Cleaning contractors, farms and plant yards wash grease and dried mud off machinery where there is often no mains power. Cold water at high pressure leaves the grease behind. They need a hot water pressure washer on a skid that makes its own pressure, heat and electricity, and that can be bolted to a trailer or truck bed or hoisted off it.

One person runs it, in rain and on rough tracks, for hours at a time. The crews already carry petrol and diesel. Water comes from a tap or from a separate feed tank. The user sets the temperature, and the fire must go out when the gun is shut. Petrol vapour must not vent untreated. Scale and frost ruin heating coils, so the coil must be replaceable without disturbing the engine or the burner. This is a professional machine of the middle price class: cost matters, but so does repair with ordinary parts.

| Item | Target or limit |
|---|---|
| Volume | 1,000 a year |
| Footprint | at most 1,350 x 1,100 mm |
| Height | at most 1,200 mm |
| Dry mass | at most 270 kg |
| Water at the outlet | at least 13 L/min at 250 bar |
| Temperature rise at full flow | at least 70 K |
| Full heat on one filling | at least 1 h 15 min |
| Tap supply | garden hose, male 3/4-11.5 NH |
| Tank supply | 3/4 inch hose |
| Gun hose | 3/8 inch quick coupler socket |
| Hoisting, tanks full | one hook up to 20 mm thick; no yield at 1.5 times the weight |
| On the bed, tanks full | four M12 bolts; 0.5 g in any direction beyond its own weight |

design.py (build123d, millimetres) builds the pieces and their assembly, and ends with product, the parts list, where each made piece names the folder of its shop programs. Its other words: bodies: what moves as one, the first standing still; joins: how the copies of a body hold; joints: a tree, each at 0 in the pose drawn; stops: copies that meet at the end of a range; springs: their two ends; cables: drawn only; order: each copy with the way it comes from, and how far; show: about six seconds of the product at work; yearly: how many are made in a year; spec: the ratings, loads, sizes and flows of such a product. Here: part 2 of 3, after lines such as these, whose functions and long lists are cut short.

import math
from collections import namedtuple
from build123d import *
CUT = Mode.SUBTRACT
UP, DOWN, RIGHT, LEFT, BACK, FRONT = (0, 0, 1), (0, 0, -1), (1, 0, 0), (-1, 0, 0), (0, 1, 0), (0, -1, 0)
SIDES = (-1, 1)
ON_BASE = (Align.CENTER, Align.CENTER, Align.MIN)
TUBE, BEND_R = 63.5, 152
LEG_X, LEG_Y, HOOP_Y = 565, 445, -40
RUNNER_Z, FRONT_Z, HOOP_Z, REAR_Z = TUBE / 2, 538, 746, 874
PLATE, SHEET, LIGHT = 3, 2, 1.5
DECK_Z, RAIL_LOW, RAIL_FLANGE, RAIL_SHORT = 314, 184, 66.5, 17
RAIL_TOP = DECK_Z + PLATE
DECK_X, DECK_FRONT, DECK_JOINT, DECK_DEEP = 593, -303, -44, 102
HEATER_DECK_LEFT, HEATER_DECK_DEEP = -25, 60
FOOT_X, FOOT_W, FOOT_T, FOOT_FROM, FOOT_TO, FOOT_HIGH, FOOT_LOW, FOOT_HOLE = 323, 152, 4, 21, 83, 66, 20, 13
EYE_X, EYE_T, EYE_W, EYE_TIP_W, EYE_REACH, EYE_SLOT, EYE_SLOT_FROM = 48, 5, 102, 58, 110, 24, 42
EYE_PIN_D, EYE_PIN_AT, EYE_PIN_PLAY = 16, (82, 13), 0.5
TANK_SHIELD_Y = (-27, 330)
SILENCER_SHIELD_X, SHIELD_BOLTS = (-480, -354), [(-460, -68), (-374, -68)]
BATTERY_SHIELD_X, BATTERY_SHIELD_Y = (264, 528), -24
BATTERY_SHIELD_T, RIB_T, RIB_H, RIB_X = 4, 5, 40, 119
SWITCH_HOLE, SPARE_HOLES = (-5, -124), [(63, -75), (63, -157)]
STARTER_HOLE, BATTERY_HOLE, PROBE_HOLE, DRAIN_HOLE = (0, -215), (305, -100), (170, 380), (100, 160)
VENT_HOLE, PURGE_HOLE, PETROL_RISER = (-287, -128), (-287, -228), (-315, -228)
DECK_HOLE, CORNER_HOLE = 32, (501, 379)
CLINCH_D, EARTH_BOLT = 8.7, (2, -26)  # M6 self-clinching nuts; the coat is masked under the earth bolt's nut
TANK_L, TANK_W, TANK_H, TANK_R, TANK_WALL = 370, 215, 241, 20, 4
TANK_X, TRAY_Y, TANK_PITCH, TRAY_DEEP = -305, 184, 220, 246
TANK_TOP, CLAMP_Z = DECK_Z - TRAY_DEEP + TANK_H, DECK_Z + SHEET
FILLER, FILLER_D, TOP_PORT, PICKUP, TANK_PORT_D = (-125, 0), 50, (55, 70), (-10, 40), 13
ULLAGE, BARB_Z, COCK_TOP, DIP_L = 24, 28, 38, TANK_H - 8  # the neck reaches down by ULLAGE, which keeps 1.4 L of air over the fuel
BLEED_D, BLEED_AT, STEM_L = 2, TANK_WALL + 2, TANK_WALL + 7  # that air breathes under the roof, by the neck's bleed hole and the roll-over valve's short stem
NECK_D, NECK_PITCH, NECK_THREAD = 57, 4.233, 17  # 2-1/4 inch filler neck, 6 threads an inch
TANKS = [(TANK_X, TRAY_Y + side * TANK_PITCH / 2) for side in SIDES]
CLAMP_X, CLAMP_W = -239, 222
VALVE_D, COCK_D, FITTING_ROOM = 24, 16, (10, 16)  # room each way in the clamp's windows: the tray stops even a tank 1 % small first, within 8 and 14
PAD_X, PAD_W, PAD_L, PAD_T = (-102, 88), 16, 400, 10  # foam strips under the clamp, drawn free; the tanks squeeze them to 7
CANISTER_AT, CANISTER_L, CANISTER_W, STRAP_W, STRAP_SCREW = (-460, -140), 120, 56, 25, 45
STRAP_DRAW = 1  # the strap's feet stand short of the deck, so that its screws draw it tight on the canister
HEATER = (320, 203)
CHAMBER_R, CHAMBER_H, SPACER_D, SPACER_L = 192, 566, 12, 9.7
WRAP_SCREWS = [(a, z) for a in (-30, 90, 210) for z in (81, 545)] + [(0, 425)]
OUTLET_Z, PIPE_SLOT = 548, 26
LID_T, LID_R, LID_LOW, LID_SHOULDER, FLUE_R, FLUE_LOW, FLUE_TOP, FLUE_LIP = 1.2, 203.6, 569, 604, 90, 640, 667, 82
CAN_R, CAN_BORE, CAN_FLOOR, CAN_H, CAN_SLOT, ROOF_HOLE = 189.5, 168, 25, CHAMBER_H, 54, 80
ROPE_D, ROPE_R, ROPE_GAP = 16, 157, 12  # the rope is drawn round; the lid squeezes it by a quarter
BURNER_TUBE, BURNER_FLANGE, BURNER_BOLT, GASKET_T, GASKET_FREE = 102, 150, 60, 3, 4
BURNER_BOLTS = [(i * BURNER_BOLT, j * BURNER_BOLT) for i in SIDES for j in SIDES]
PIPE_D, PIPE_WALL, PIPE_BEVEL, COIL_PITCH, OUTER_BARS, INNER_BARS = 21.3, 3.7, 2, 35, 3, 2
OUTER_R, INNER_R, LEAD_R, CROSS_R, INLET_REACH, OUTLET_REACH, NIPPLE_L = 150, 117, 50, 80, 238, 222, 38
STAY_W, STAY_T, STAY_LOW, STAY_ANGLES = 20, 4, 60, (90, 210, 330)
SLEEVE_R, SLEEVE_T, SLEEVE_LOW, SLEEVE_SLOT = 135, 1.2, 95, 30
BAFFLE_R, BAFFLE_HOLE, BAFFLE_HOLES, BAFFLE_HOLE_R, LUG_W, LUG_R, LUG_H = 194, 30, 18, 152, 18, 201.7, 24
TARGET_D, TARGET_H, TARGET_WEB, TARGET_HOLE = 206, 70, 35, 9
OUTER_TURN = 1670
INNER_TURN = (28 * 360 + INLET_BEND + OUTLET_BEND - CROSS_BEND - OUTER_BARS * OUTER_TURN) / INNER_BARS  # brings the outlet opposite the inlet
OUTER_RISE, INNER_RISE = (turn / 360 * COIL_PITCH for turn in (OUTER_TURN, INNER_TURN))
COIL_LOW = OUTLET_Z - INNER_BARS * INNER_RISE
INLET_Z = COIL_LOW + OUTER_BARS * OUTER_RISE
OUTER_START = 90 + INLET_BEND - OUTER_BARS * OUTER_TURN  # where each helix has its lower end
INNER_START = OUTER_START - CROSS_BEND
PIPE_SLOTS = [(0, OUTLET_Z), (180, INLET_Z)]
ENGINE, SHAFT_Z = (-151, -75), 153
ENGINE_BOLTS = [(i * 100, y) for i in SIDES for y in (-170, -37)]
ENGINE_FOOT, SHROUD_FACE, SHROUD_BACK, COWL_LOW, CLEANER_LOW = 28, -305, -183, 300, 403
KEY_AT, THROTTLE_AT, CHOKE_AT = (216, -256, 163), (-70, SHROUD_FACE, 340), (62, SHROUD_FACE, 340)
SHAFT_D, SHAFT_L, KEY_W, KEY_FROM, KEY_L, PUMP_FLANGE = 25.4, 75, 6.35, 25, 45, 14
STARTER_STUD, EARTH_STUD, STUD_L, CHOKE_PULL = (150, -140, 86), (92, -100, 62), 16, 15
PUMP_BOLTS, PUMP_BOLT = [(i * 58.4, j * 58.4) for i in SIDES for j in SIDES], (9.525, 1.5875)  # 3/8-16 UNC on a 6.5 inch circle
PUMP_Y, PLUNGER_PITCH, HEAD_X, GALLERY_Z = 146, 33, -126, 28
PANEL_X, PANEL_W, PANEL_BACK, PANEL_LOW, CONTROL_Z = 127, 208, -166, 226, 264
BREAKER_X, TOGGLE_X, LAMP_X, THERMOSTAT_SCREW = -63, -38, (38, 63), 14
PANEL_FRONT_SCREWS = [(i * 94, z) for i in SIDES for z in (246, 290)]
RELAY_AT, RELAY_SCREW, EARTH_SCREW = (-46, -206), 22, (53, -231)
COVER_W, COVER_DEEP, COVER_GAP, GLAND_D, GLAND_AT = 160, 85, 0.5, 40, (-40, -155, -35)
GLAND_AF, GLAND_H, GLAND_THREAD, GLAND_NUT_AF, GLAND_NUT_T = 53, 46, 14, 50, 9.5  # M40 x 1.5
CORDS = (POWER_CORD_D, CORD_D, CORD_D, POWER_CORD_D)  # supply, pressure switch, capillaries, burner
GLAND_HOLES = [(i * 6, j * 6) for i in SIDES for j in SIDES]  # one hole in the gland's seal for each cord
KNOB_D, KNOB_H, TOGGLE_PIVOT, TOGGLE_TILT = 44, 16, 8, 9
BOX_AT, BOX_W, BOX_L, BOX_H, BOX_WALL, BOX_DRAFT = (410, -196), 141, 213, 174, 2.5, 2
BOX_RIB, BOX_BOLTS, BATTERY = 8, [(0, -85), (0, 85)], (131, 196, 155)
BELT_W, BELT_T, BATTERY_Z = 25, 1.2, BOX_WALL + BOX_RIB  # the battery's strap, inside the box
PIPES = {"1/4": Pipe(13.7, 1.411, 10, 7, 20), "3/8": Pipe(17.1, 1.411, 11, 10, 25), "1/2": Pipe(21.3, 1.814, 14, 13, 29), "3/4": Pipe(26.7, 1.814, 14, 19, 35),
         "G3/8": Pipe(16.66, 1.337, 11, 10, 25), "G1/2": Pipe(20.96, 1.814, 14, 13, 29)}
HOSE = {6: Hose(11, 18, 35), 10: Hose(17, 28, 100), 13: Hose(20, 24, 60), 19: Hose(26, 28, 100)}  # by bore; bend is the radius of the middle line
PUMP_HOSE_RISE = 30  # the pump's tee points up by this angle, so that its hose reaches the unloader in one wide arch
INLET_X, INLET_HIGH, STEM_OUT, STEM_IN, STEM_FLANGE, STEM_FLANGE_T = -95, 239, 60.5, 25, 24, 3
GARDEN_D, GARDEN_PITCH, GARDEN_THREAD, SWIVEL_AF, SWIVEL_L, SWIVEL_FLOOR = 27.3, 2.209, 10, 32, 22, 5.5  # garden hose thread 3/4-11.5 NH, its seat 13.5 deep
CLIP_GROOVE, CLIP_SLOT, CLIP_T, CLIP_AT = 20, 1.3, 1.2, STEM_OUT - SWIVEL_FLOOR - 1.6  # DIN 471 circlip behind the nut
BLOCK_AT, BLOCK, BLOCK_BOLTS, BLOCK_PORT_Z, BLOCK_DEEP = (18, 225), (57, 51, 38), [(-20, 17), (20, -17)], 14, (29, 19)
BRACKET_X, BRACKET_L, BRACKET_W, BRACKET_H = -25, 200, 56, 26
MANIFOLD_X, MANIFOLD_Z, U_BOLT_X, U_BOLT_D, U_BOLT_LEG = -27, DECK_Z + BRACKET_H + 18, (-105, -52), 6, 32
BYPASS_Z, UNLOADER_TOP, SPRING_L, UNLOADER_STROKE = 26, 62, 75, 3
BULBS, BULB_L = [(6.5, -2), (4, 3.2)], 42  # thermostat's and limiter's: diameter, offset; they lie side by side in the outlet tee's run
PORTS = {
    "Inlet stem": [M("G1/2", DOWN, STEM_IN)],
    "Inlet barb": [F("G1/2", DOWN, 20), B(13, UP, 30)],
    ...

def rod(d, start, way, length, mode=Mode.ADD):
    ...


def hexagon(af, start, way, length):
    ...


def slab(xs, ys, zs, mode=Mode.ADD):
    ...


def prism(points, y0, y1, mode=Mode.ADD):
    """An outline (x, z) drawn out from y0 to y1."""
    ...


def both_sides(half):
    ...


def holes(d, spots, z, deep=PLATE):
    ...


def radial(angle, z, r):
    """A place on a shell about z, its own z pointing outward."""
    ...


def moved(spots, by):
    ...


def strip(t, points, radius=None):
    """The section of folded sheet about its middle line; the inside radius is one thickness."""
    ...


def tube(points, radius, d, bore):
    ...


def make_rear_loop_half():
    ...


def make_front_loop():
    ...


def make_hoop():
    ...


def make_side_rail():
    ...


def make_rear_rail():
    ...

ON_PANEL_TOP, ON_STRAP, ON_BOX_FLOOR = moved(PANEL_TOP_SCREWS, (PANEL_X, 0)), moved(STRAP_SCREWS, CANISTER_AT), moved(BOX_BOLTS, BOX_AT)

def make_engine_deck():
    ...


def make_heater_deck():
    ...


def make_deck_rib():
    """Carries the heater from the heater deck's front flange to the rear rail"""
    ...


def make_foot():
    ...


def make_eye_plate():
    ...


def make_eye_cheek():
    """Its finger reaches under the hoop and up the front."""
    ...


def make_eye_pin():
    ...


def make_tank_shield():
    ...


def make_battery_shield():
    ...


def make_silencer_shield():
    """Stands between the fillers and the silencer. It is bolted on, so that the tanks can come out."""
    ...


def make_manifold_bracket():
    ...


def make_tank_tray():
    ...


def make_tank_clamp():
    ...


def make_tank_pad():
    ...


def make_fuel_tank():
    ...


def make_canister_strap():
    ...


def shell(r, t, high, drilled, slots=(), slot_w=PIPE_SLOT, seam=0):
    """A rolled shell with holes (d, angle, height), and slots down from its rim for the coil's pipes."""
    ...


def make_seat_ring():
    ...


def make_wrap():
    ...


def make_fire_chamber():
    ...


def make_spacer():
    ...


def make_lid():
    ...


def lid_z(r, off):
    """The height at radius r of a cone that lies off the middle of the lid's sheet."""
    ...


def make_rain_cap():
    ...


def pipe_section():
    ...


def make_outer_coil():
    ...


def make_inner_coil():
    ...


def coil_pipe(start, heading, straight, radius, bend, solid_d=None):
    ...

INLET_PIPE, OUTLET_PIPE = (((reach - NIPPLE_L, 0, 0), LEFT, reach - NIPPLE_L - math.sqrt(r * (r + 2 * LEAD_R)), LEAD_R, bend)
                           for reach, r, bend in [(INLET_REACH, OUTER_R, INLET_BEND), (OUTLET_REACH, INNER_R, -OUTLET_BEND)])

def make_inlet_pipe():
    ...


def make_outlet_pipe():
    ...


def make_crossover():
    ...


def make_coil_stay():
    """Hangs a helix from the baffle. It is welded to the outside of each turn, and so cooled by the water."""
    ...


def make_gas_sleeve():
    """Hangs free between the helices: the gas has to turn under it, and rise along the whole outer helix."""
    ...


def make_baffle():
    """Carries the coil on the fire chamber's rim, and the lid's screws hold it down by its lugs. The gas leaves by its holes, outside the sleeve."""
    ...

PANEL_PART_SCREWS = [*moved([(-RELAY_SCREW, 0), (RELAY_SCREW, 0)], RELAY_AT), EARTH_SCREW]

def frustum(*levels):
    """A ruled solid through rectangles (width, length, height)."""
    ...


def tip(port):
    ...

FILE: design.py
def plumb(piece):
    """Adds a piece's ports to the part in hand, and drills the passages between them."""
    for kind, size, way, reach, root in PORTS[piece]:
        rod({"M": lambda: PIPES[size].d, "F": lambda: PIPES[size].body, "B": lambda: size + 0.4, "C": lambda: HOSE[size].outside + 4}[kind](), root, way, reach)
    for port in PORTS[piece]:
        kind, size, way, reach, root = port
        bore = PIPES[size].bore if kind in "MF" else size - 2
        rod(bore, root, way, reach, CUT)
        if not way[2]:  # where a branch meets the run
            slab(*[(at - bore / 2 - 0.5, at + bore / 2 + 0.5) for at in root], CUT)
        if kind == "F":
            rod(PIPES[size].d, tip(port), -Vector(way), PIPES[size].engage + 2, CUT)
        if kind == "C":
            rod(HOSE[size].outside, tip(port), -Vector(way), HOSE[size].grip, CUT)


def make_fitting(piece, hex_l=10):
    """Elbows and tees have a square body, straight fittings a hexagon."""
    ports = PORTS[piece]
    body = max(PIPES[port.size].body for port in ports if port.kind in "MF")
    with BuildPart() as part:
        if all(port.way in (UP, DOWN) for port in ports):
            hexagon(body - 3 if ports[0].kind == "M" else body + 1, (0, 0, -hex_l / 2), UP, hex_l)
        else:
            Box(body + 1, body + 1, body + 1)
        plumb(piece)
    return part.part


def make_coil_nipple():
    with BuildPart() as part:
        with BuildSketch(Plane.YZ):
            pipe_section()
        extrude(amount=NIPPLE_L)
        chamfer(part.faces().sort_by(Axis.X)[0].outer_wire().edge(), PIPE_BEVEL)
    return part.part


def make_hose_washer():
    with BuildPart() as part:
        Cylinder(25.4 / 2, 3, align=ON_BASE)
        with PolarLocations(GARDEN_D / 2 - 1.8, 3):  # tabs spring in behind the nut's thread
            Cylinder(2, 3, align=ON_BASE)
        Hole(8)
    return part.part


def make_circlip():
    r = CLIP_GROOVE / 2
    with BuildPart() as part:
        with BuildSketch():
            with Locations((0, 0.5)):
                Circle(r + 2.2)
            Rectangle(11.6, r + 4.1, align=(Align.CENTER, Align.MAX))
            Circle(r + 4.1, mode=Mode.INTERSECT)
            Circle(r, mode=CUT)
            Rectangle(3.6, 2 * r, align=(Align.CENTER, Align.MAX), mode=CUT)
            with Locations((0, -r - 1.5)), GridLocations(7.6, 0, 2, 1):
                Circle(1, mode=CUT)
        extrude(amount=CLIP_T)
    return part.part


def make_ball_valve():
    with BuildPart() as part:
        Cylinder(18, 28)
        rod(15, (0, 0, 0), RIGHT, 32)
        plumb("Ball valve")
        Sphere(14.15, rotation=(0, 0, 90), mode=CUT)
        rod(8.2, (0, 0, 0), RIGHT, 32, CUT)
    return part.part


def make_valve_handle():
    """Ball, stem and lever, drawn open."""
    with BuildPart() as part:
        Sphere(14, rotation=(0, 0, 90))
        rod(8, (0, 0, 0), RIGHT, 41)
        Hole(PIPES["3/4"].bore / 2)
        with BuildSketch(Plane.XZ):
            add(strip(3, [(34, -8), (34, 12), (45, 26), (45, 92)]))
        extrude(amount=8, both=True)
        hexagon(13, (35.5, 0, 0), RIGHT, 4.5)
    return part.part


def make_strainer():
    bowl = Vector(math.cos(math.radians(22)), 0, math.sin(math.radians(22)))
    with BuildPart() as part:
        rod(33, (0, 0, 0), bowl, 46)
        hexagon(46, bowl * 44, bowl, 16)  # ring nut
        rod(38, bowl * 60, bowl, 26)
        hexagon(26, bowl * 86, bowl, 6)
        plumb("Strainer")
        rod(26, (0, 0, 0), bowl, 82, CUT)  # holds the screen
    return part.part


def make_unloader():
    """Its check valve sits in the outlet; the seat lies between the inlet gallery and the bypass."""
    with BuildPart() as part:
        slab((-18, 18), (-18, 18), (-18, UNLOADER_TOP - 10))
        hexagon(27, (0, 0, UNLOADER_TOP - 10), UP, 10)
        plumb("Unloader")
        rod(20, (0, 0, -12), UP, 24, CUT)
        rod(10, (0, 0, 0), UP, BYPASS_Z, CUT)  # seat
        rod(10.1, (0, 0, BYPASS_Z), UP, UNLOADER_TOP, CUT)
    return part.part


def make_unloader_stem():
    top = UNLOADER_TOP + SPRING_L
    with BuildPart() as part:
        rod(13, (0, 0, 8), UP, 4)  # poppet
        rod(5, (0, 0, 12), UP, 24)
        rod(10, (0, 0, 36), UP, top - 14)  # piston
        rod(14, (0, 0, UNLOADER_TOP + UNLOADER_STROKE), UP, 10)  # ends the stroke
        rod(30, (0, 0, top), UP, 3)
        hexagon(17, (0, 0, top + 3), UP, 14)  # setting nuts, locked together
    return part.part


def make_unloader_spring():
    with BuildPart() as part:
        Cylinder(14, SPRING_L, align=ON_BASE)
        Hole(8)
    return part.part


def make_pressure_switch():
    with BuildPart() as part:
        with Locations((15, 0, 0)):
            Box(62, 28, 38)
            chamfer(part.edges().group_by(Axis.Z)[-1], 2)
        slab((-17, 47), (-15.5, 15.5), (-19, -14))  # base, under the cover's seam
        with Locations((15, 0, 1.5)), GridLocations(0, 28, 1, 2):
            Box(54, 2, 23, mode=CUT)  # sunk side panels
        with Locations((15, 0, -14)), GridLocations(56, 27, 2, 2):
            Cylinder(3, 10)  # cover screws
        rod(14, (46, 0, 0), RIGHT, 16)  # cable gland
        hexagon(17, (46, 0, 0), RIGHT, 7)
        hexagon(22, (0, 0, -19), DOWN, 46)
        plumb("Pressure switch")
    return part.part


def make_gauge():
    with BuildPart() as part:
        rod(63, (0, 0, 4), UP, 28)
        fillet(part.edges().filter_by(GeomType.CIRCLE), 3)
        rod(55, (0, 0, 32), DOWN, 2, CUT)
        hexagon(19, (0, 0, -6), UP, 10)
        plumb("Gauge")
    return part.part


def make_thermal_valve():
    with BuildPart() as part:
        hexagon(24, (0, 0, 0), UP, 14)
        rod(18, (0, 0, 14), UP, 10)
        plumb("Thermal valve")
    return part.part


def make_relief_valve():
    with BuildPart() as part:
        add(make_fitting("Relief valve", 48))
        rod(14, (0, 0, -20), UP, 4)  # its poppet, shut
    return part.part


def make_probe():
    with BuildPart() as part:
        hexagon(24, (0, 0, 0), UP, 9)
        rod(PIPES["1/2"].d, (0, 0, 0), DOWN, PORTS["Probe"][0].reach)
        rod(6, (0, 0, 9), UP, 5)
        for d, x in BULBS:
            rod(d, (x, 0, -PORTS["Probe"][0].reach), DOWN, BULB_L)
    return part.part


def make_fuel_filter():
    with BuildPart() as part:
        rod(62, (-12, 0, 0), RIGHT, 95)
        fillet(part.edges().filter_by(GeomType.CIRCLE), 6)
        plumb("Fuel filter")
    return part.part


def make_tank_bushing():
    """The elbow's stem squeezes its wall by a quarter."""
    with BuildPart() as part:
        rod(20, (0, 0, 0), UP, 3)
        rod(TANK_PORT_D + 0.1, (0, 0, 0), DOWN, TANK_WALL)
        rod(TANK_PORT_D + 2, (0, 0, -TANK_WALL), DOWN, 3)  # lip inside the tank
        Hole(8.5 / 2)
    return part.part


def tank_fitting(piece, d, high, deep=STEM_L):
    """Its barbed stem is pushed through a bushing in the tank's roof, and opens so deep under the tank's top."""
    with BuildPart() as part:
        rod(d, (0, 0, 3), UP, high - 3)
        rod(9.5, (0, 0, 3), DOWN, TANK_WALL + 6)
        with Locations(Plane((0, 0, -TANK_WALL - 3), z_dir=DOWN)):
            Cone(10.5 / 2, 8 / 2, 4, align=ON_BASE)  # barb
        rod(8, (0, 0, 0), DOWN, deep)
        plumb(piece)
        rod(5, (0, 0, BARB_Z), DOWN, BARB_Z + deep, CUT)
    return part.part


def make_tank_elbow():
    return tank_fitting("Tank elbow", 14, BARB_Z + 6)


def make_roll_over_valve():
    """Its float shuts the vent against liquid petrol."""
    return tank_fitting("Roll-over valve", VALVE_D, BARB_Z + 8)


def make_fuel_cock():
    with BuildPart() as part:
        add(tank_fitting("Fuel cock", COCK_D, COCK_TOP, DIP_L))
        rod(9.1, (0, 0, BARB_Z - 6), UP, COCK_TOP, CUT)
    return part.part


def make_fuel_cock_handle():
    """Plug and wings, drawn open."""
    with BuildPart() as part:
        rod(9, (0, 0, BARB_Z - 6), UP, COCK_TOP - BARB_Z + 10)
        slab((-16, 16), (-2, 2), (COCK_TOP + 1, COCK_TOP + 13))
        rod(5, (0, 0, BARB_Z + 3), DOWN, 9, CUT)
        rod(4, (0, 0, BARB_Z), RIGHT, 5, CUT)
    return part.part


def make_filler_neck():
    with BuildPart() as part:
        rod(FILLER_D - 0.2, (0, 0, 0), DOWN, ULLAGE)
        rod(66, (0, 0, 0), UP, 4)
        rod(NECK_D, (0, 0, 0), UP, 26)
        Hole(22)
        rod(BLEED_D, (0, 0, -BLEED_AT), RIGHT, FILLER_D, CUT)
    return part.part


def make_fuel_cap():
    with BuildPart() as part:
        Cylinder(33, 21, align=ON_BASE)
        with PolarLocations(33, 8):
            Cylinder(3, 18, align=ON_BASE)
        rod(NECK_D, (0, 0, 0), UP, NECK_THREAD, CUT)
    return part.part


def make_canister():
    with BuildPart() as part:
        Box(CANISTER_L, CANISTER_W, CANISTER_W, align=ON_BASE)
        fillet(part.edges().filter_by(Axis.X), 5)
        plumb("Canister")
        slab((4 - CANISTER_L / 2, CANISTER_L / 2 - 4), (4 - CANISTER_W / 2, CANISTER_W / 2 - 4), (4, CANISTER_W - 4), CUT)  # holds the carbon
    return part.part

def make_hose_clamp(bore):
    r = HOSE[bore].outside / 2
    with BuildPart() as part:
        Cylinder(r + 0.5, 8)
        rod(7, (r + 3.5, -7, 0), BACK, 14)  # worm screw
        Hole(r - 0.2)
    return part.part


# Bought engine, pump and burner
def cylinder_head(side):
    """The outer face of a head, which leans 30 degrees."""
    return Plane((side * 163, -104, 317), x_dir=BACK, z_dir=(side * math.cos(math.radians(30)), 0, math.sin(math.radians(30))))

def make_engine():
    with BuildPart() as part:
        slab((-115, 115), (-202, -20), (0, ENGINE_FOOT))
        holes(11, ENGINE_BOLTS + moved(ENGINE_BOLTS[::2], (0, -18)), ENGINE_FOOT, ENGINE_FOOT)
        prism(both_sides([(70, ENGINE_FOOT), (95, 100), (95, 230), (60, CLEANER_LOW)]), SHROUD_BACK, -8)  # crankcase
        rod(200, (0, -8, SHAFT_Z), BACK, 8)
        for side in SIDES:
            with Locations(cylinder_head(side)):
                Box(158, 163, 50, align=(Align.CENTER, Align.CENTER, Align.MAX))
                Box(110, 110, 150, align=(Align.CENTER, Align.CENTER, Align.MAX))
                with Locations(*[(0, 0, -60 - 12 * k) for k in range(5)]):
                    Box(150, 150, 4)  # fins
                with Locations((-12, 0, 0)):
                    Box(112, 122, 9, align=ON_BASE)
            prism([(side * x, z) for x, z in [(130, 370), (150, 385), (187, 384), (206, 330), (185, 298)]], -161, -69)  # valve cover
            rod(14, (side * 203, -110, 296), -cylinder_head(side).z_dir, 20)  # spark plug, boot and lead
            add(Solid.make_cone(12, 6, 36, Plane((side * 203, -100, 296), z_dir=FRONT)))
            rod(7, (side * 203, -136, 296), FRONT, 46)
        rod(38, (166, -115, 380), UP, 13)  # oil filler
        slab((150, 182), (-118, -112), (393, 407))
        rod(76, (135, SHROUD_BACK, 125), BACK, 125)  # starter and solenoid
        prism([(90, 150), (185, 150), (192, 178), (170, 205), (90, 205)], SHROUD_BACK, -85)
        for at, way in [(STARTER_STUD, DOWN), (EARTH_STUD, RIGHT)]:  # M8
            rod(16, at, -Vector(way), 16)
            rod(8, at, way, STUD_L)
        rod(68, (-90, -60, 105), LEFT, 85)  # oil filter
        slab((-180, -90), (-165, -120), (198, 232))  # fuel pump and purge joint
        rod(96, (-262, -115, 205), BACK, 135)  # silencer in its guard
        rod(30, (-170, -60, 265), Vector(-2, 0, -1), 90)
        for d, mode in [(28, Mode.ADD), (25, CUT)]:  # the tail pipe blows out between the side rail and the front loop
            rod(d, (-262, -65, 205), Vector(-5, 0, -2), 85, mode)
        plumb("Engine")
        rod(SHAFT_D + 0.1, (0, 0, SHAFT_Z), FRONT, 40, CUT)
        rod(40.2, (0, -19.9, SHAFT_Z), FRONT, 20.2, CUT)
        for x, z in PUMP_BOLTS:
            rod(PUMP_BOLT[0], (x, 0, SHAFT_Z + z), FRONT, 22, CUT)
    return part.part


def make_engine_shroud():
    with BuildPart() as cowl:
        prism(both_sides([(177, COWL_LOW), (135, 407), (122, 433), (115, 444)]), SHROUD_FACE, SHROUD_BACK)
        with BuildSketch(Plane.YZ):
            Polygon((SHROUD_FACE, COWL_LOW), (-288, COWL_LOW), (-286, 315), (-245, 324), (-240, 370), (-207, 372), (-207, CLEANER_LOW), (-251, CLEANER_LOW), (-251, 444), (-272, 444), (-297, 433), (SHROUD_FACE, 407), align=None)
        extrude(amount=200, both=True, mode=Mode.INTERSECT)
        prism(both_sides([(165, COWL_LOW), (110, 394)]), SHROUD_FACE, SHROUD_FACE + 2, CUT)
    with BuildPart() as part:
        prism(both_sides([(78, ENGINE_FOOT), (177, 175), (177, COWL_LOW)]), SHROUD_FACE, SHROUD_BACK)
        prism(both_sides([(172, COWL_LOW), (130, CLEANER_LOW)]), SHROUD_FACE + 2, SHROUD_BACK)
        add(cowl.part)
        with Locations(Plane((0, SHROUD_FACE, SHAFT_Z), z_dir=FRONT)):
            Cone(130, 100, 66, align=ON_BASE)
            with Locations((0, 0, 66)):
                Cone(100, 75, 14, align=ON_BASE)
        for side in SIDES:
            hexagon(9, (side * 113, SHROUD_FACE, 224), FRONT, 5)
        rod(8.2, CHOKE_AT, BACK, 41, CUT)
        rod(8.2, THROTTLE_AT, BACK, 14, CUT)
        slab((191, 241), (-250, -184), (66, 244))  # key switch box
        slab((170, 191), (-230, -190), (190, 230))
        with BuildSketch(Plane.YZ.offset(191)):  # its face slopes out to the key
            Polygon((-250, 120), (-250, 208), (KEY_AT[1], 205), (KEY_AT[1], 146), align=None)
        extrude(amount=50)
        rod(16.2, KEY_AT, BACK, 14, CUT)
    return part.part


def make_air_cleaner():
    with BuildPart() as part:
        for w, back, z in [(266, -57, CLEANER_LOW), (222, -88, 456), (216, -93, 463)]:
            with BuildSketch(Plane((0, -251, z))):
                Rectangle(w, back + 251, align=(Align.CENTER, Align.MIN))
        loft(ruled=True)
    return part.part


def make_engine_key():
    with BuildPart() as part:
        rod(16, (0, 13, 0), FRONT, 14)
        rod(28, (0, -0.2, 0), FRONT, 10)
        slab((-1.2, 1.2), (-11, -5), (-7, 7), CUT)
    return part.part


def make_throttle_lever():
    with BuildPart() as part:
        rod(8, (0, 13, 0), FRONT, 16)
        with BuildSketch(Plane.XZ.offset(3)):
            Circle(9)
            with Locations((-42, 10)):
                Circle(5)
            make_hull()
        extrude(amount=7)
    return part.part


def make_choke_knob():
    with BuildPart() as part:
        rod(22, (0, 0, 0), FRONT, 10)
        rod(8, (0, 0, 0), BACK, 40)
    return part.part


def keyway(play=0.0):
    slab((-KEY_W / 2 - play, KEY_W / 2 + play), (KEY_FROM - 100 * play, KEY_FROM + KEY_L + 100 * play), (SHAFT_D / 2 - KEY_W / 2, SHAFT_D / 2 + KEY_W / 2 + play), CUT)


def make_engine_shaft():
    with BuildPart() as part:
        rod(SHAFT_D, (0, -20, 0), BACK, SHAFT_L + 20)
        rod(40, (0, -20, 0), FRONT, 20)  # main journal
        keyway()
    return part.part


def make_shaft_key():
    with BuildPart() as part:
        Box(KEY_W, KEY_L, KEY_W)
    return part.part


def make_pump():
    with BuildPart() as part:
        prism(both_sides([(62, -80), (80, -62), (80, 62), (62, 80)]), 0, PUMP_FLANGE)
        with Locations(Plane((0, PUMP_FLANGE, 0), x_dir=RIGHT, z_dir=BACK)):  # ribbed bell
            add(frustum((96, 96, 0), (84, 84, 72)))
            with PolarLocations(0, 4):
                for y in (-24, 24):
                    prism([(40, 0), (76, 0), (40, 55)], y - 2, y + 2)
        prism([(66, -52), (66, 52), (-25, 52), (-60, 36), (-100, 36), (-100, -36), (-60, -36), (-25, -52)], PUMP_Y - 62, PUMP_Y + 62)  # crankcase
        for y in (-1.5, -0.5, 0.5, 1.5):
            slab((-100, -45), (PUMP_Y + y * PLUNGER_PITCH - 2, PUMP_Y + y * PLUNGER_PITCH + 2), (30, 44))
        with BuildSketch(Plane.YZ.offset(66)) as cover:
            with Locations((PUMP_Y, 0)):
                Rectangle(128, 98)
            chamfer(cover.vertices(), 14)
        extrude(amount=7)
        prism([(73, -16), (73, -49), (68, -49)], PUMP_Y - 64, PUMP_Y + 64, CUT)  # the cover falls back below its crease
        slab((-40, 40), (PUMP_Y + 62, PUMP_Y + 68), (-40, 40))  # bearing cover
        rod(52, (0, PUMP_Y + 68, 0), BACK, 3)
        for i in SIDES:
            for j in SIDES:
                rod(14, (60, PUMP_Y + i * 59, j * 44), RIGHT, 10)
                rod(10, (70, PUMP_Y + i * 59, j * 44), RIGHT, 6)  # cover screws
                rod(5, (73, PUMP_Y + i * 59, j * 44), RIGHT, 3, CUT)
                rod(10, (i * 31, PUMP_Y + 68, j * 31), BACK, 5)
        rod(36, (70, PUMP_Y, 0), RIGHT, 7)  # sight glass
        hexagon(24, (77, PUMP_Y, 0), RIGHT, 5)
        rod(16, (80, PUMP_Y, 0), RIGHT, 2, CUT)
        hexagon(14, (68, PUMP_Y - 8, -32), RIGHT, 25)  # drain cock
        slab((93, 97), (PUMP_Y - 20, PUMP_Y + 4), (-37, -27))
        hexagon(30, (44, PUMP_Y + 14, 52), UP, 10)  # oil filler
        rod(24, (44, PUMP_Y + 14, 62), UP, 12)
        for x, z in PUMP_BOLTS:
            rod(11, (x, 0, z), BACK, PUMP_FLANGE, CUT)
        rod(40.1, (0, 0, 0), BACK, 100, CUT)
        rod(50.2, (0, 84.9, 0), BACK, 15.2, CUT)
    return part.part


def make_pump_head():
    """Three valve chambers join the inlet gallery below to the outlet gallery above."""
    with BuildPart() as part:
        slab((HEAD_X - 24, -100), (PUMP_Y - 58, PUMP_Y + 58), (-46, 46))
        fillet(part.edges().filter_by(Axis.Y), 8)
        ys = [PUMP_Y + k * PLUNGER_PITCH for k in (-1, 0, 1)]
        for y in ys:
            rod(32, (HEAD_X, y, 46), UP, 14)
            hexagon(22, (HEAD_X, y, 60), UP, 9)
            rod(12, (HEAD_X, y, 69), DOWN, 2, CUT)
            hexagon(22, (HEAD_X - 24, y, -GALLERY_Z), LEFT, 10)
        plumb("Pump head")
        for y in ys:
            rod(16, (HEAD_X, y, -GALLERY_Z - 8), UP, 2 * GALLERY_Z + 16, CUT)
        for z in (-GALLERY_Z, GALLERY_Z):
            rod(9, (HEAD_X, ys[0], z), BACK, PLUNGER_PITCH, CUT)
    return part.part


def make_pump_crankshaft():
    with BuildPart() as part:
        rod(40, (0, 18, 0), BACK, 67)
        rod(50, (0, 85, 0), BACK, 15)  # main journal
        rod(SHAFT_D + 0.06, (0, 18, 0), BACK, SHAFT_L - 15, CUT)
        keyway(0.07)
    return part.part


def make_burner():
    """Hangs by its flange at z = 0 and fires upward."""
    x, z = -45, -130
    with BuildPart() as part:
        with BuildSketch():
            RectangleRounded(BURNER_FLANGE, BURNER_FLANGE, 12)
        extrude(amount=-4)
        holes(6.6, BURNER_BOLTS, 0, 4)
        rod(BURNER_TUBE, (0, 0, -60), UP, 60 + GASKET_T + PLATE + CAN_FLOOR)
        slab((-55, 55), (-52, 52), (-190, -55))
        rod(180, (x, -50, z - 8), BACK, 100)  # fan
        slab((55, 105), (-50, 50), (-160, -70))  # igniter and control
        rod(135, (x, 50, z), BACK, 140)  # motor
        rod(125, (x, -50, z), FRONT, 45)  # air band
        slab((x - 32, x + 32), (-160, -95), (z - 35, z + 35))  # fuel pump and valve
        rod(30, (x, -130, z + 35), UP, 35)
        rod(BURNER_TUBE - 6, (0, 0, z), UP, 200, CUT)
        rod(90, (x, -90, z), BACK, 130, CUT)
        with Locations(Plane((x, -72, z), z_dir=BACK)), PolarLocations(55, 8):
            Box(30, 14, 28, mode=CUT)
        rod(14, (0, 0, -190), UP, 205)  # nozzle, with an electrode each side
        for side in SIDES:
            rod(10, (18, side * 16, -190), UP, 190)
            rod(2.4, (18, side * 16, -2), Vector(-10, -side * 14.4, 18.6), 25.5)
        plumb("Burner")
        blades(BURNER_BLADES, -160)
    return part.part


# Bought fibre parts
def make_burner_gasket():
    with BuildPart() as part:
        with BuildSketch():
            RectangleRounded(BURNER_FLANGE, BURNER_FLANGE, 12)
            Circle(BURNER_TUBE / 2 + 0.5, mode=CUT)
        extrude(amount=GASKET_FREE / 2, both=True)
        holes(7, BURNER_BOLTS, GASKET_FREE / 2, GASKET_FREE)
    return part.part


def make_insulation_can():
    with BuildPart() as part:
        add(shell(CAN_R, CAN_R - CAN_BORE, CAN_H, [], PIPE_SLOTS, CAN_SLOT))
        Cylinder(CAN_BORE, CAN_FLOOR, align=ON_BASE)
        Cylinder(BURNER_TUBE / 2 + 1, CAN_FLOOR, align=ON_BASE, mode=CUT)
        holes(16, BURNER_BOLTS, 8, 8)
    return part.part


def make_packing(pipe, z):
    # A pad of blanket on a pipe of the coil shuts that pipe's slot in the can. It is cut 75 wide and drawn as squeezed in
    with BuildPart() as part:
        add(shell(CAN_R, CAN_R - CAN_BORE, CAN_H, []))
        add(shell(CAN_R, CAN_R - CAN_BORE, CAN_H, [], [(0, z)], CAN_SLOT), mode=CUT)
        add(Pos(0, 0, z) * coil_pipe(*pipe, PIPE_D - 1), mode=CUT)
        rod(PIPE_D - 1, (pipe[0][0], 0, z), RIGHT, NIPPLE_L, CUT)
    return part.part


def make_target():
    """Takes the flame, and turns the gas back down along the inner helix."""
    with BuildPart() as part:
        rod(TARGET_D, (0, 0, 0), DOWN, TARGET_H)
        rod(30, (0, 0, -TARGET_WEB), DOWN, TARGET_H, CUT)  # stopped with fibre cement over the bolt
        Hole(TARGET_HOLE / 2)
    return part.part


def make_insulation_cap():
    top, low = -LID_T / 2 - ROPE_GAP, CHAMBER_H + PLATE
    with BuildPart() as part:
        with BuildSketch(Plane.XZ):
            Polygon((CAN_BORE, low), (BAFFLE_R, low), (BAFFLE_R, lid_z(BAFFLE_R, top)), (ROOF_HOLE, lid_z(ROOF_HOLE, top)), (ROOF_HOLE, lid_z(ROOF_HOLE, top - 15)), (CAN_BORE, lid_z(CAN_BORE, top - 15)), align=None)
        revolve(axis=Axis.Z)
    return part.part


def make_rope():
    with BuildPart() as part:
        Torus(ROPE_R, ROPE_D / 2)
    return part.part


# Bought electric parts. Those in the panel have z = 0 on its back
def blades(spots, z):
    with Locations(*[(x, y, z) for x, y in spots]):
        Box(0.8, 6.3, 8, align=(Align.CENTER, Align.CENTER, Align.MAX))


BURNER_BLADES = [(80, -25), (80, 0), (80, 25)]  # motor, fuel valve, earth
TWO_BLADES, THREE_BLADES, RELAY_BLADES = [(-8, 0), (8, 0)], [(-10, 0), (0, 0), (10, 0)], [(-8, -7), (8, -7), (-8, 7), (8, 7)]
LIMITER_BLADES = moved(TWO_BLADES, (0, -14))


def make_heat_switch():
    with BuildPart() as part:
        slab((-14.5, 14.5), (-9, 9), (-20, 0))
        rod(12, (0, 0, 0), UP, 12)
        rod(8.7, (0, 0, 3.5), UP, 9, CUT)
        blades(TWO_BLADES, -20)
    return part.part


def make_heat_switch_lever():
    with BuildPart() as part:
        Sphere(4.3)
        Cone(2, 3, 17, align=ON_BASE)
        with Locations((0, 0, 17)):
            Sphere(3.1)
    return part.part


def make_breaker():
    with BuildPart() as part:
        slab((-14.5, 14.5), (-7, 7), (-32, 0))
        rod(10, (0, 0, 0), UP, 11)
        rod(6, (0, 0, 11), UP, 4)
        blades(TWO_BLADES, -32)
    return part.part


def make_thermostat():
    """Its limiter has a bulb, a capillary and a contact of its own."""
    with BuildPart() as part:
        slab((-18, 18), (-22, 22), (-30, 0))
        holes(4, [(0, -THERMOSTAT_SCREW), (0, THERMOSTAT_SCREW)], 0, 7)
        holes(6.2, [(0, 0)], 0, 6)
        blades(THREE_BLADES + LIMITER_BLADES, -30)
    return part.part


def spindle():
    with BuildPart() as part:
        rod(6, (0, 0, -5.8), UP, 21.8)
        slab((1.6, 3), (-3, 3), (6, 16), CUT)
    return part.part


def make_thermostat_knob():
    with BuildPart() as part:
        rod(KNOB_D, (0, 0, SHEET + 1), UP, KNOB_H)
        rod(KNOB_D - 5, (0, 0, SHEET + 1 + KNOB_H), DOWN, 1, CUT)
        rod(KNOB_D - 5, (0, 0, SHEET + 1), UP, 4, CUT)  # clears the screws
        add(spindle(), mode=CUT)
    return part.part


def make_lamp():
    with BuildPart() as part:
        rod(10, (0, 0, SHEET), UP, 1.5)
        rod(8, (0, 0, SHEET), DOWN, 18)
        rod(7, (0, 0, SHEET + 1.5), UP, 3)
        fillet(part.edges().sort_by(Axis.Z)[-1], 2)
        for side in SIDES:
            rod(1.3, (side * 1.6, 0, -16), DOWN, 8)
    return part.part


def make_relay():
    with BuildPart() as part:
        slab((-RELAY_SCREW - 6, RELAY_SCREW + 6), (-7, 7), (-2, 0))
        slab((-14, 14), (-14, 14), (-26, 0))
        holes(5.5, [(-RELAY_SCREW, 0), (RELAY_SCREW, 0)], 0, 2)
        blades(RELAY_BLADES, -26)
    return part.part


FUSE_AT, FUSE_BAR = (0, -32), 2


def make_fuse():
    """Its bar goes on the starter's stud, and the lead to the breaker on its own stud."""
    with BuildPart() as part:
        slab((-10, 10), (FUSE_AT[1] - 10, 9), (-FUSE_BAR, 0))
        with Locations((*FUSE_AT, -FUSE_BAR)):
            Box(20, 20, 12, align=(Align.CENTER, Align.CENTER, Align.MAX))
        rod(6, (*FUSE_AT, 0), DOWN, 26)
        hexagon(10, (*FUSE_AT, -FUSE_BAR - 12), DOWN, 7)
        holes(8.4, [(0, 0)], 0, FUSE_BAR)
    return part.part


POSTS = [(-40, -70), (-40, 70)]


def make_battery():
    with BuildPart() as part:
        Box(*BATTERY, align=ON_BASE)
        fillet(part.edges().filter_by(Axis.Z), 5)
        with Locations(*[(x, y, BATTERY[2]) for x, y in POSTS]):
            Box(6, 18, 20, align=ON_BASE)
    return part.part


def make_battery_strap():
    """Lies open under the box's two washers, and is buckled tight over the battery."""
    with BuildPart() as part:
        slab((-BELT_W / 2, BELT_W / 2), (-BATTERY[1] / 2 - BELT_T, BATTERY[1] / 2 + BELT_T), (BOX_WALL, BATTERY_Z + BATTERY[2] + BELT_T))
        slab((-BELT_W, BELT_W), (-BATTERY[1] / 2, BATTERY[1] / 2), (BOX_WALL + BELT_T, BATTERY_Z + BATTERY[2]), CUT)
        holes(6.6, BOX_BOLTS, BOX_WALL + BELT_T, BELT_T)
        with Locations((0, 0, BATTERY_Z + BATTERY[2])):
            Box(BELT_W + 8, 40, 10, align=ON_BASE)  # cam buckle
    return part.part


# Fasteners. Screws without a nylon-insert or tack-welded nut take thread locker, heat-proof on the heater
HEX_HEAD, PAN_HEAD = {6: (10, 4), 8: (13, 5.3), PUMP_BOLT[0]: (14.3, 6), 10: (16, 6.4)}, {4: (8, 3.1), 5: (9.5, 3.7)}
NYLOC = {5: (8, 6.2), 6: (10, 7), 8: (13, 9.2), 10: (16, 11.4)}
WASHER_T = 1.6


def make_bolt(d, length):
    with BuildPart() as part:
        hexagon(HEX_HEAD[d][0], (0, 0, 0), UP, HEX_HEAD[d][1])
        rod(d, (0, 0, 0), DOWN, length)
    return part.part


def make_screw(d, length):
    head, high = PAN_HEAD[d]
    with BuildPart() as part:
        rod(head, (0, 0, 0), UP, high)
        fillet(part.edges().sort_by(Axis.Z)[-1], high / 2)
        with Locations((0, 0, high)), PolarLocations(0, 2, angular_range=180):
            Box(head / 2, 0.9, high, mode=CUT)
        rod(d, (0, 0, 0), DOWN, length)
    return part.part


def make_nut(d, af=None, high=None):
    with BuildPart() as part:
        hexagon(af or NYLOC[d][0], (0, 0, 0), UP, high or NYLOC[d][1])
        Hole(d / 2)
    return part.part


def make_clinch_nut():
    with BuildPart() as part:
        rod(11, (0, 0, 0), UP, 4)
        rod(CLINCH_D, (0, 0, 0), DOWN, 0.9)
        Hole(3)
    return part.part


def make_ring(d, bore, t):
    with BuildPart() as part:
        Cylinder(d / 2, t, align=ON_BASE)
        Hole(bore / 2)
    return part.part


def make_grommet():
    with BuildPart() as part:
        rod(DECK_HOLE, (0, 0, 0), DOWN, PLATE)
        for z, way in [(0, UP), (-PLATE, DOWN)]:
            rod(DECK_HOLE + 5, (0, 0, z), way, 2)
        Hole(12)
    return part.part


def make_cable_gland():
    with BuildPart() as part:
        rod(GLAND_D, (0, 0, -GLAND_THREAD), UP, GLAND_THREAD + GLAND_H)
        hexagon(GLAND_AF, (0, 0, 0), UP, 11)
        hexagon(GLAND_AF, (0, 0, 12), UP, 17)
        rod(GLAND_AF - 2, (0, 0, GLAND_H), DOWN, 17)
        fillet(part.edges().sort_by(Axis.Z)[-1], 9)
        for d, at in zip(CORDS, GLAND_HOLES):
            with Locations(at):
                Hole(d / 2)
    return part.part


# Where things stand
def facing(at, way, x=None):
    return Plane(at, x_dir=x, z_dir=way).location


def on_panel(x):
    return facing((PANEL_X + x, DECK_FRONT, CONTROL_Z), FRONT, UP)


ON_HEATER, ON_ENGINE, ON_BOX = Pos(*HEATER, DECK_Z), Pos(*ENGINE, DECK_Z), Pos(*BOX_AT, DECK_Z)
ON_SHAFT, ON_EYE = ON_ENGINE * Pos(0, 0, SHAFT_Z), Pos(EYE_X, HOOP_Y, HOOP_Z)
TANK_FITTINGS = ["Roll-over valve-1", "Tank elbow-1", "Fuel cock-1", "Fuel cock-2"]

AT = {
    "Inlet stem-1": facing((INLET_X, DECK_FRONT, INLET_HIGH), FRONT, RIGHT),
    "Manifold tee-1": facing((MANIFOLD_X, LEG_Y, MANIFOLD_Z), LEFT, UP),
    "Pump head-1": ON_SHAFT,
    "Engine-1": ON_ENGINE,
    "Unloader block-1": Pos(*BLOCK_AT, DECK_Z),
    "Inlet pipe-1": ON_HEATER * Pos(0, 0, INLET_Z) * Rot(0, 0, 180),
    "Outlet pipe-1": ON_HEATER * Pos(0, 0, OUTLET_Z),
    "Burner-1": ON_HEATER * Pos(0, 0, -PLATE - GASKET_T),
    "Canister-1": facing((*CANISTER_AT, DECK_Z - PLATE), DOWN, RIGHT),
    **{copy: facing((*at, TANK_TOP), UP, way)
       for copy, at, way in zip(TANK_FITTINGS, moved(TANKS, TOP_PORT) + moved(TANKS, PICKUP), 2 * (FRONT, RIGHT))},
}
AT |= {"Coil nipple-1": AT["Inlet pipe-1"] * Pos(INLET_PIPE[0]), "Coil nipple-2": AT["Outlet pipe-1"] * Pos(OUTLET_PIPE[0])}
# A fitting, its port, what that is screwed to and by which port, and the way that the fitting's branch points
SCREWED = [
    ("Inlet barb-1", 0, "Inlet stem-1", 0, UP),
    ("Manifold tee-2", 0, "Manifold tee-1", 1, UP),
    ("Ball valve-1", 0, "Manifold tee-1", 0, UP),
    ("Tank feed barb-1", 0, "Ball valve-1", 1, BACK),
    ("Valve elbow-1", 0, "Manifold tee-2", 2, FRONT),
    ("Bypass barb-1", 0, "Manifold tee-1", 2, RIGHT),
    ("Ball valve-2", 0, "Valve elbow-1", 1, UP),
    ("Tap elbow-1", 0, "Ball valve-2", 1, DOWN),
    ("Long nipple-1", 0, "Manifold tee-2", 1, UP),
    ("Strainer-1", 0, "Long nipple-1", 1, UP),
    ("Suction elbow-1", 0, "Strainer-1", 1, FRONT),
    ("Suction barb-1", 0, "Pump head-1", 0, UP),
    ("Street tee-1", 0, "Pump head-1", 1, Vector(RIGHT).rotate(Axis.Y, -PUMP_HOSE_RISE)),
    ("Gauge-1", 0, "Street tee-1", 1, UP),
    ("Hose end-1", 0, "Street tee-1", 2, UP),
    ("Adapter-1", 1, "Unloader block-1", 0, RIGHT),
    ("Easy start valve-1", 0, "Unloader block-1", 1, RIGHT),
    ("Unloader-1", 0, "Adapter-1", 0, RIGHT),
    ("Reducing nipple-1", 0, "Unloader-1", 1, UP),
    ("Tee-1", 0, "Reducing nipple-1", 1, UP),
    ("Pressure switch-1", 0, "Tee-1", 1, DOWN),
    ("Hose end-2", 0, "Tee-1", 2, RIGHT),
    ("Street elbow-1", 0, "Unloader-1", 2, UP),
    ("Hose end-3", 0, "Street elbow-1", 1, RIGHT),
    ("Bypass tee-1", 0, "Unloader-1", 3, UP),
    ("Bypass elbow-1", 0, "Bypass tee-1", 1, BACK),
    ("Bleed elbow-1", 0, "Bypass tee-1", 2, BACK),
    ("Thermal valve-1", 0, "Unloader-1", 4, UP),
    ("Coil elbow-1", 0, "Coil nipple-1", 0, DOWN),
    ("Tee-2", 0, "Coil elbow-1", 1, BACK),
    ("Relief valve-1", 0, "Tee-2", 1, RIGHT),
    ("Hose end-4", 0, "Tee-2", 2, UP),
    ("Outlet tee-1", 0, "Coil nipple-2", 0, FRONT),
    ("Probe-1", 0, "Outlet tee-1", 2, UP),
    ("Adapter-2", 0, "Outlet tee-1", 1, UP),
    ("Coupler plug-1", 0, "Adapter-2", 1, UP),
    ("Fuel filter-1", 0, "Burner-1", 0, DOWN),
]
SEALED = {"Adapter-1": ("Unloader block-1", 0), "Easy start valve-1": ("Unloader block-1", 1), "Coupler plug-1": ("Coupler plug-1", 0)}


def port_of(copy, k):
    return PORTS[copy.rpartition("-")[0]][k]


def mouth(copy, k):
    return Plane(AT[copy] * facing(tip(port_of(copy, k)), port_of(copy, k).way))


for copy, own, host, k, branch in SCREWED:
    seat, port = mouth(host, k), port_of(copy, own)
    AT[copy] = facing(seat.offset(port.reach - PIPES[port.size].engage).origin, seat.z_dir * -port.way[2], branch)

# A hose leaves a port, runs straight for so far
HOSES = {
    "Tap hose": (("Inlet barb-1", 1, 250), [(-80, 120, INLET_HIGH)], ("Tap elbow-1", 1, 128)),
    "Suction hose": (("Suction barb-1", 1, 70), [], ("Suction elbow-1", 1, 40)),
    "Bypass hose": (("Bypass elbow-1", 1, 90), [], ("Bypass barb-1", 1, 78)),
    "Bleed hose": (("Bleed elbow-1", 1, 80), [], ("Easy start valve-1", 1, 40)),
    "Drain hose": (("Relief valve-1", 1, 80), [(*DRAIN_HOLE, 540), (*DRAIN_HOLE, 130)], None),
    "Pump hose": (("Hose end-1", 1, 35), [], ("Hose end-2", 1, 220)),
    "Coil hose": (("Hose end-3", 1, 60), [], ("Hose end-4", 1, 235)),
    "Petrol line": (("Fuel cock-1", 0), [], ("Engine-1", 0, 154)),
    "Vent line": (("Roll-over valve-1", 0, 70), [(VENT_HOLE[0], -30, TANK_TOP + BARB_Z), (*VENT_HOLE, TANK_TOP + BARB_Z)], ("Canister-1", 0, 93)),
    "Purge line": (("Canister-1", 1, 45), [], ("Engine-1", 1, 225)),
    "Diesel line": (("Fuel cock-2", 0, 181), [(-102, 334, 125), (23, 334, 125)], ("Fuel filter-1", 1, 72)),
    "Return line": (("Tank elbow-1", 0, 116), [(-102, 364, 95), (180, 200, 70)], ("Burner-1", 1, 50)),
}


def hose_path(name):
    def leg(copy, k, *straight):
        return [mouth(copy, k).offset(s).origin for s in (-HOSE[port_of(copy, k).size].grip, *straight)]
    start, corners, end = HOSES[name]
    return [*leg(*start), *map(Vector, corners), *(leg(*end)[::-1] if end else [])]


def hose_bore(name):
    return port_of(*HOSES[name][0][:2]).size


def laid_hose(name):
    path, size = hose_path(name), HOSE[hose_bore(name)]
    return Pos(path[0]) * tube([p - path[0] for p in path], size.bend, size.outside, hose_bore(name))


HOSE_ENDS = [(name, *end[:2]) for name, route in HOSES.items() for end in route[::2] if end]
CLAMPED = {bore: [end for end in HOSE_ENDS if hose_bore(end[0]) == bore] for bore in (6, 13, 19)}


def clamps(bore):
    clamp = make_hose_clamp(bore)
    return [mouth(copy, k).offset(-HOSE[bore].grip / 2).location * clamp for _, copy, k in CLAMPED[bore]]


def copies(piece, places):
    return [place * piece for place in places]


def spots(points, z, way=UP):
    return [facing((x, y, z), way) for x, y in points]


FEET = [Rot(0, 0, turn) * Pos(side * FOOT_X, -LEG_Y) for turn in (0, 180) for side in SIDES]
ON_PANEL_PARTS = moved(PANEL_PART_SCREWS, (PANEL_X, 0))
ON_PANEL_FRONT = [facing((PANEL_X + x, DECK_FRONT - SHEET, z), FRONT) for x, z in PANEL_FRONT_SCREWS]
PANEL_SCREWS = [*[(at, SHEET + PLATE) for at in ON_PANEL_FRONT], *zip(spots(ON_PANEL_PARTS, DECK_Z + SHEET), (SHEET + 2, SHEET + 2, SHEET)),
                *[(at, PLATE + STRAP_DRAW + LIGHT) for at in spots(ON_STRAP, DECK_Z)]]  # each with its grip
COVER_SCREWS = [(at, SHEET + PLATE + LIGHT) for at in spots(ON_PANEL_TOP, DECK_Z + SHEET)]
GROMMETS = [*spots([STARTER_HOLE, BATTERY_HOLE, VENT_HOLE, PURGE_HOLE, SWITCH_HOLE, PROBE_HOLE, DRAIN_HOLE], DECK_Z), facing((INLET_X, DECK_JOINT - PLATE, INLET_HIGH), FRONT)]
ON_TARGET, ON_FUSE, ON_EARTH_STUD = ON_HEATER * Pos(0, 0, CHAMBER_H), ON_ENGINE * Pos(STARTER_STUD), ON_ENGINE * facing(EARTH_STUD, RIGHT)
ON_COVER = Pos(PANEL_X, 0, DECK_Z - PLATE - LIGHT)
ON_GLAND = ON_COVER * facing(GLAND_AT, BACK, RIGHT)
RELAY = Pos(PANEL_X + RELAY_AT[0], RELAY_AT[1], DECK_Z)
STAY_PLACES = [Rot(0, 0, angle) * Pos(r + PIPE_D / 2 + 0.05, 0) for r in (OUTER_R, INNER_R) for angle in STAY_ANGLES]
COCKS = [AT["Fuel cock-1"], AT["Fuel cock-2"]]
FILLERS = [Pos(x, y, TANK_TOP) for x, y in moved(TANKS, FILLER)]

if __name__ == "__main__":
    assembly = Compound(children=[
        *copies(make_rear_loop_half(), [Pos(0, LEG_Y) * Rot(0, 0, turn) for turn in (0, 180)]),  # Rear loop half
        Pos(0, -LEG_Y) * make_front_loop(),  # Front loop-1
        Pos(0, HOOP_Y, RAIL_TOP) * make_hoop(),  # Hoop-1
        *copies(make_side_rail(), [Pos(0, 0, (RAIL_TOP + RAIL_LOW) / 2) * Rot(0, turn, 0) * Pos(LEG_X, 0) for turn in (0, 180)]),  # Side rail
        Pos(0, LEG_Y, (DECK_Z + RAIL_LOW) / 2) * make_rear_rail(),  # Rear rail-1
        Pos(0, 0, DECK_Z) * make_engine_deck(),  # Engine deck-1
        Pos(0, 0, DECK_Z) * make_heater_deck(),  # Heater deck-1
        *copies(make_deck_rib(), [Pos(HEATER[0] + side * RIB_X - RIB_T / 2, 0, DECK_Z - PLATE) for side in SIDES]),  # Deck rib
        *copies(make_foot(), FEET),  # Foot
        ON_EYE * Pos(0, 0, TUBE / 2) * make_eye_plate(),  # Eye plate-1
        *copies(make_eye_cheek(), [ON_EYE * Plane.YZ.offset(side * (EYE_SLOT + EYE_T + 4) / 2).location for side in SIDES]),  # Eye cheek
        ON_EYE * facing((0, *EYE_PIN_AT), RIGHT) * make_eye_pin(),  # Eye pin-1
        Pos(HEATER_DECK_LEFT, TANK_SHIELD_Y[0], DECK_Z) * make_tank_shield(),  # Tank shield-1
        Pos(BATTERY_SHIELD_X[0], BATTERY_SHIELD_Y, DECK_Z) * make_battery_shield(),  # Battery shield-1
        Pos(SILENCER_SHIELD_X[0], 0, CLAMP_Z) * make_silencer_shield(),  # Silencer shield-1
        Pos(BRACKET_X, LEG_Y, DECK_Z) * make_manifold_bracket(),  # Manifold bracket-1
        ON_HEATER * make_seat_ring(),  # Seat ring-1
        Pos(TANK_X, TRAY_Y, DECK_Z) * make_tank_tray(),  # Tank tray-1
        *copies(make_fuel_tank(), [Pos(x, y, TANK_TOP - TANK_H / 2) for x, y in TANKS]),  # Fuel tank
        *copies(make_filler_neck(), FILLERS),  # Filler neck
        FILLERS[0] * Pos(0, 0, 9) * make_fuel_cap(),  # Petrol cap-1
        FILLERS[1] * Pos(0, 0, 9) * make_fuel_cap(),  # Diesel cap-1
        *copies(make_tank_bushing(), map(AT.get, TANK_FITTINGS)),  # Tank bushing
        AT["Roll-over valve-1"] * make_roll_over_valve(),  # Roll-over valve-1
        AT["Tank elbow-1"] * make_tank_elbow(),  # Tank elbow-1
        *copies(make_fuel_cock(), COCKS),  # Fuel cock
        *copies(make_fuel_cock_handle(), COCKS),  # Fuel cock handle
        Pos(CLAMP_X, TRAY_Y, CLAMP_Z) * make_tank_clamp(),  # Tank clamp-1
        *copies(make_tank_pad(), [Pos(CLAMP_X + x, TRAY_Y, CLAMP_Z - PAD_T) for x in PAD_X]),  # Tank pad
        AT["Canister-1"] * make_canister(),  # Canister-1
        AT["Canister-1"] * make_canister_strap(),  # Canister strap-1
        ON_HEATER * make_fire_chamber(),  # Fire chamber-1
        *copies(make_spacer(), [ON_HEATER * radial(*at, CHAMBER_R - 0.04) for at in WRAP_SCREWS]),  # Spacer
        ON_HEATER * make_wrap(),  # Wrap-1
        ON_HEATER * make_insulation_can(),  # Insulation can-1
        *copies(make_outer_coil(), [ON_HEATER * Pos(0, 0, COIL_LOW + k * OUTER_RISE) * Rot(0, 0, OUTER_START + k * OUTER_TURN) for k in range(OUTER_BARS)]),  # Outer coil
        *copies(make_inner_coil(), [ON_HEATER * Pos(0, 0, COIL_LOW + k * INNER_RISE) * Rot(0, 0, INNER_START - k * INNER_TURN) for k in range(INNER_BARS)]),  # Inner coil
        ON_HEATER * Pos(0, 0, COIL_LOW) * Rot(0, 0, INNER_START) * make_crossover(),  # Crossover-1
        AT["Inlet pipe-1"] * make_inlet_pipe(),  # Inlet pipe-1
        AT["Outlet pipe-1"] * make_outlet_pipe(),  # Outlet pipe-1
        *copies(make_coil_nipple(), [AT["Coil nipple-1"], AT["Coil nipple-2"]]),  # Coil nipple
        *copies(make_coil_stay(), [ON_HEATER * at for at in STAY_PLACES]),  # Coil stay
        ON_HEATER * Pos(0, 0, SLEEVE_LOW) * make_gas_sleeve(),  # Gas sleeve-1
        ON_TARGET * make_baffle(),  # Baffle-1
        ON_TARGET * make_target(),  # Target-1
        ON_TARGET * Pos(0, 0, -TARGET_WEB - 2) * make_ring(24, 8.4, 2),  # Target washer-1
        ON_TARGET * facing((0, 0, -TARGET_WEB - 2), DOWN) * make_bolt(8, 50),  # Target bolt-1
        ON_TARGET * Pos(0, 0, PLATE) * make_nut(8, 13, 6.8),  # Target nut-1
        ON_HEATER * Rot(0, 0, 180) * make_packing(INLET_PIPE, INLET_Z),  # Inlet packing-1
        ON_HEATER * make_packing(OUTLET_PIPE, OUTLET_Z),  # Outlet packing-1
        ON_HEATER * make_insulation_cap(),  # Insulation cap-1
        ON_HEATER * Pos(0, 0, lid_z(ROPE_R, -(LID_T + ROPE_D) / 2)) * make_rope(),  # Rope-1
        ON_HEATER * make_lid(),  # Lid-1
        ON_HEATER * make_rain_cap(),  # Rain cap-1
        AT["Burner-1"] * Pos(0, 0, GASKET_T / 2) * make_burner_gasket(),  # Burner gasket-1
        AT["Burner-1"] * make_burner(),  # Burner-1
        AT["Fuel filter-1"] * make_fuel_filter(),  # Fuel filter-1
        ON_ENGINE * make_engine(),  # Engine-1
        ON_ENGINE * make_engine_shroud(),  # Engine shroud-1
        ON_ENGINE * make_air_cleaner(),  # Air cleaner-1
        ON_ENGINE * Pos(KEY_AT) * make_engine_key(),  # Key switch-1
        ON_ENGINE * Pos(THROTTLE_AT) * make_throttle_lever(),  # Throttle lever-1
        ON_ENGINE * Pos(CHOKE_AT) * make_choke_knob(),  # Choke knob-1
        ON_FUSE * make_fuse(),  # Fuse-1
        *copies(make_nut(8), [ON_FUSE * facing((0, 0, -FUSE_BAR), DOWN), ON_EARTH_STUD]),  # Stud nut
        ON_SHAFT * make_engine_shaft(),  # Engine shaft-1
        ON_SHAFT * Pos(0, KEY_FROM + KEY_L / 2, SHAFT_D / 2) * make_shaft_key(),  # Shaft key-1
        ON_SHAFT * make_pump(),  # Pump-1
        ON_SHAFT * make_pump_head(),  # Pump head-1
        ON_SHAFT * make_pump_crankshaft(),  # Pump crankshaft-1
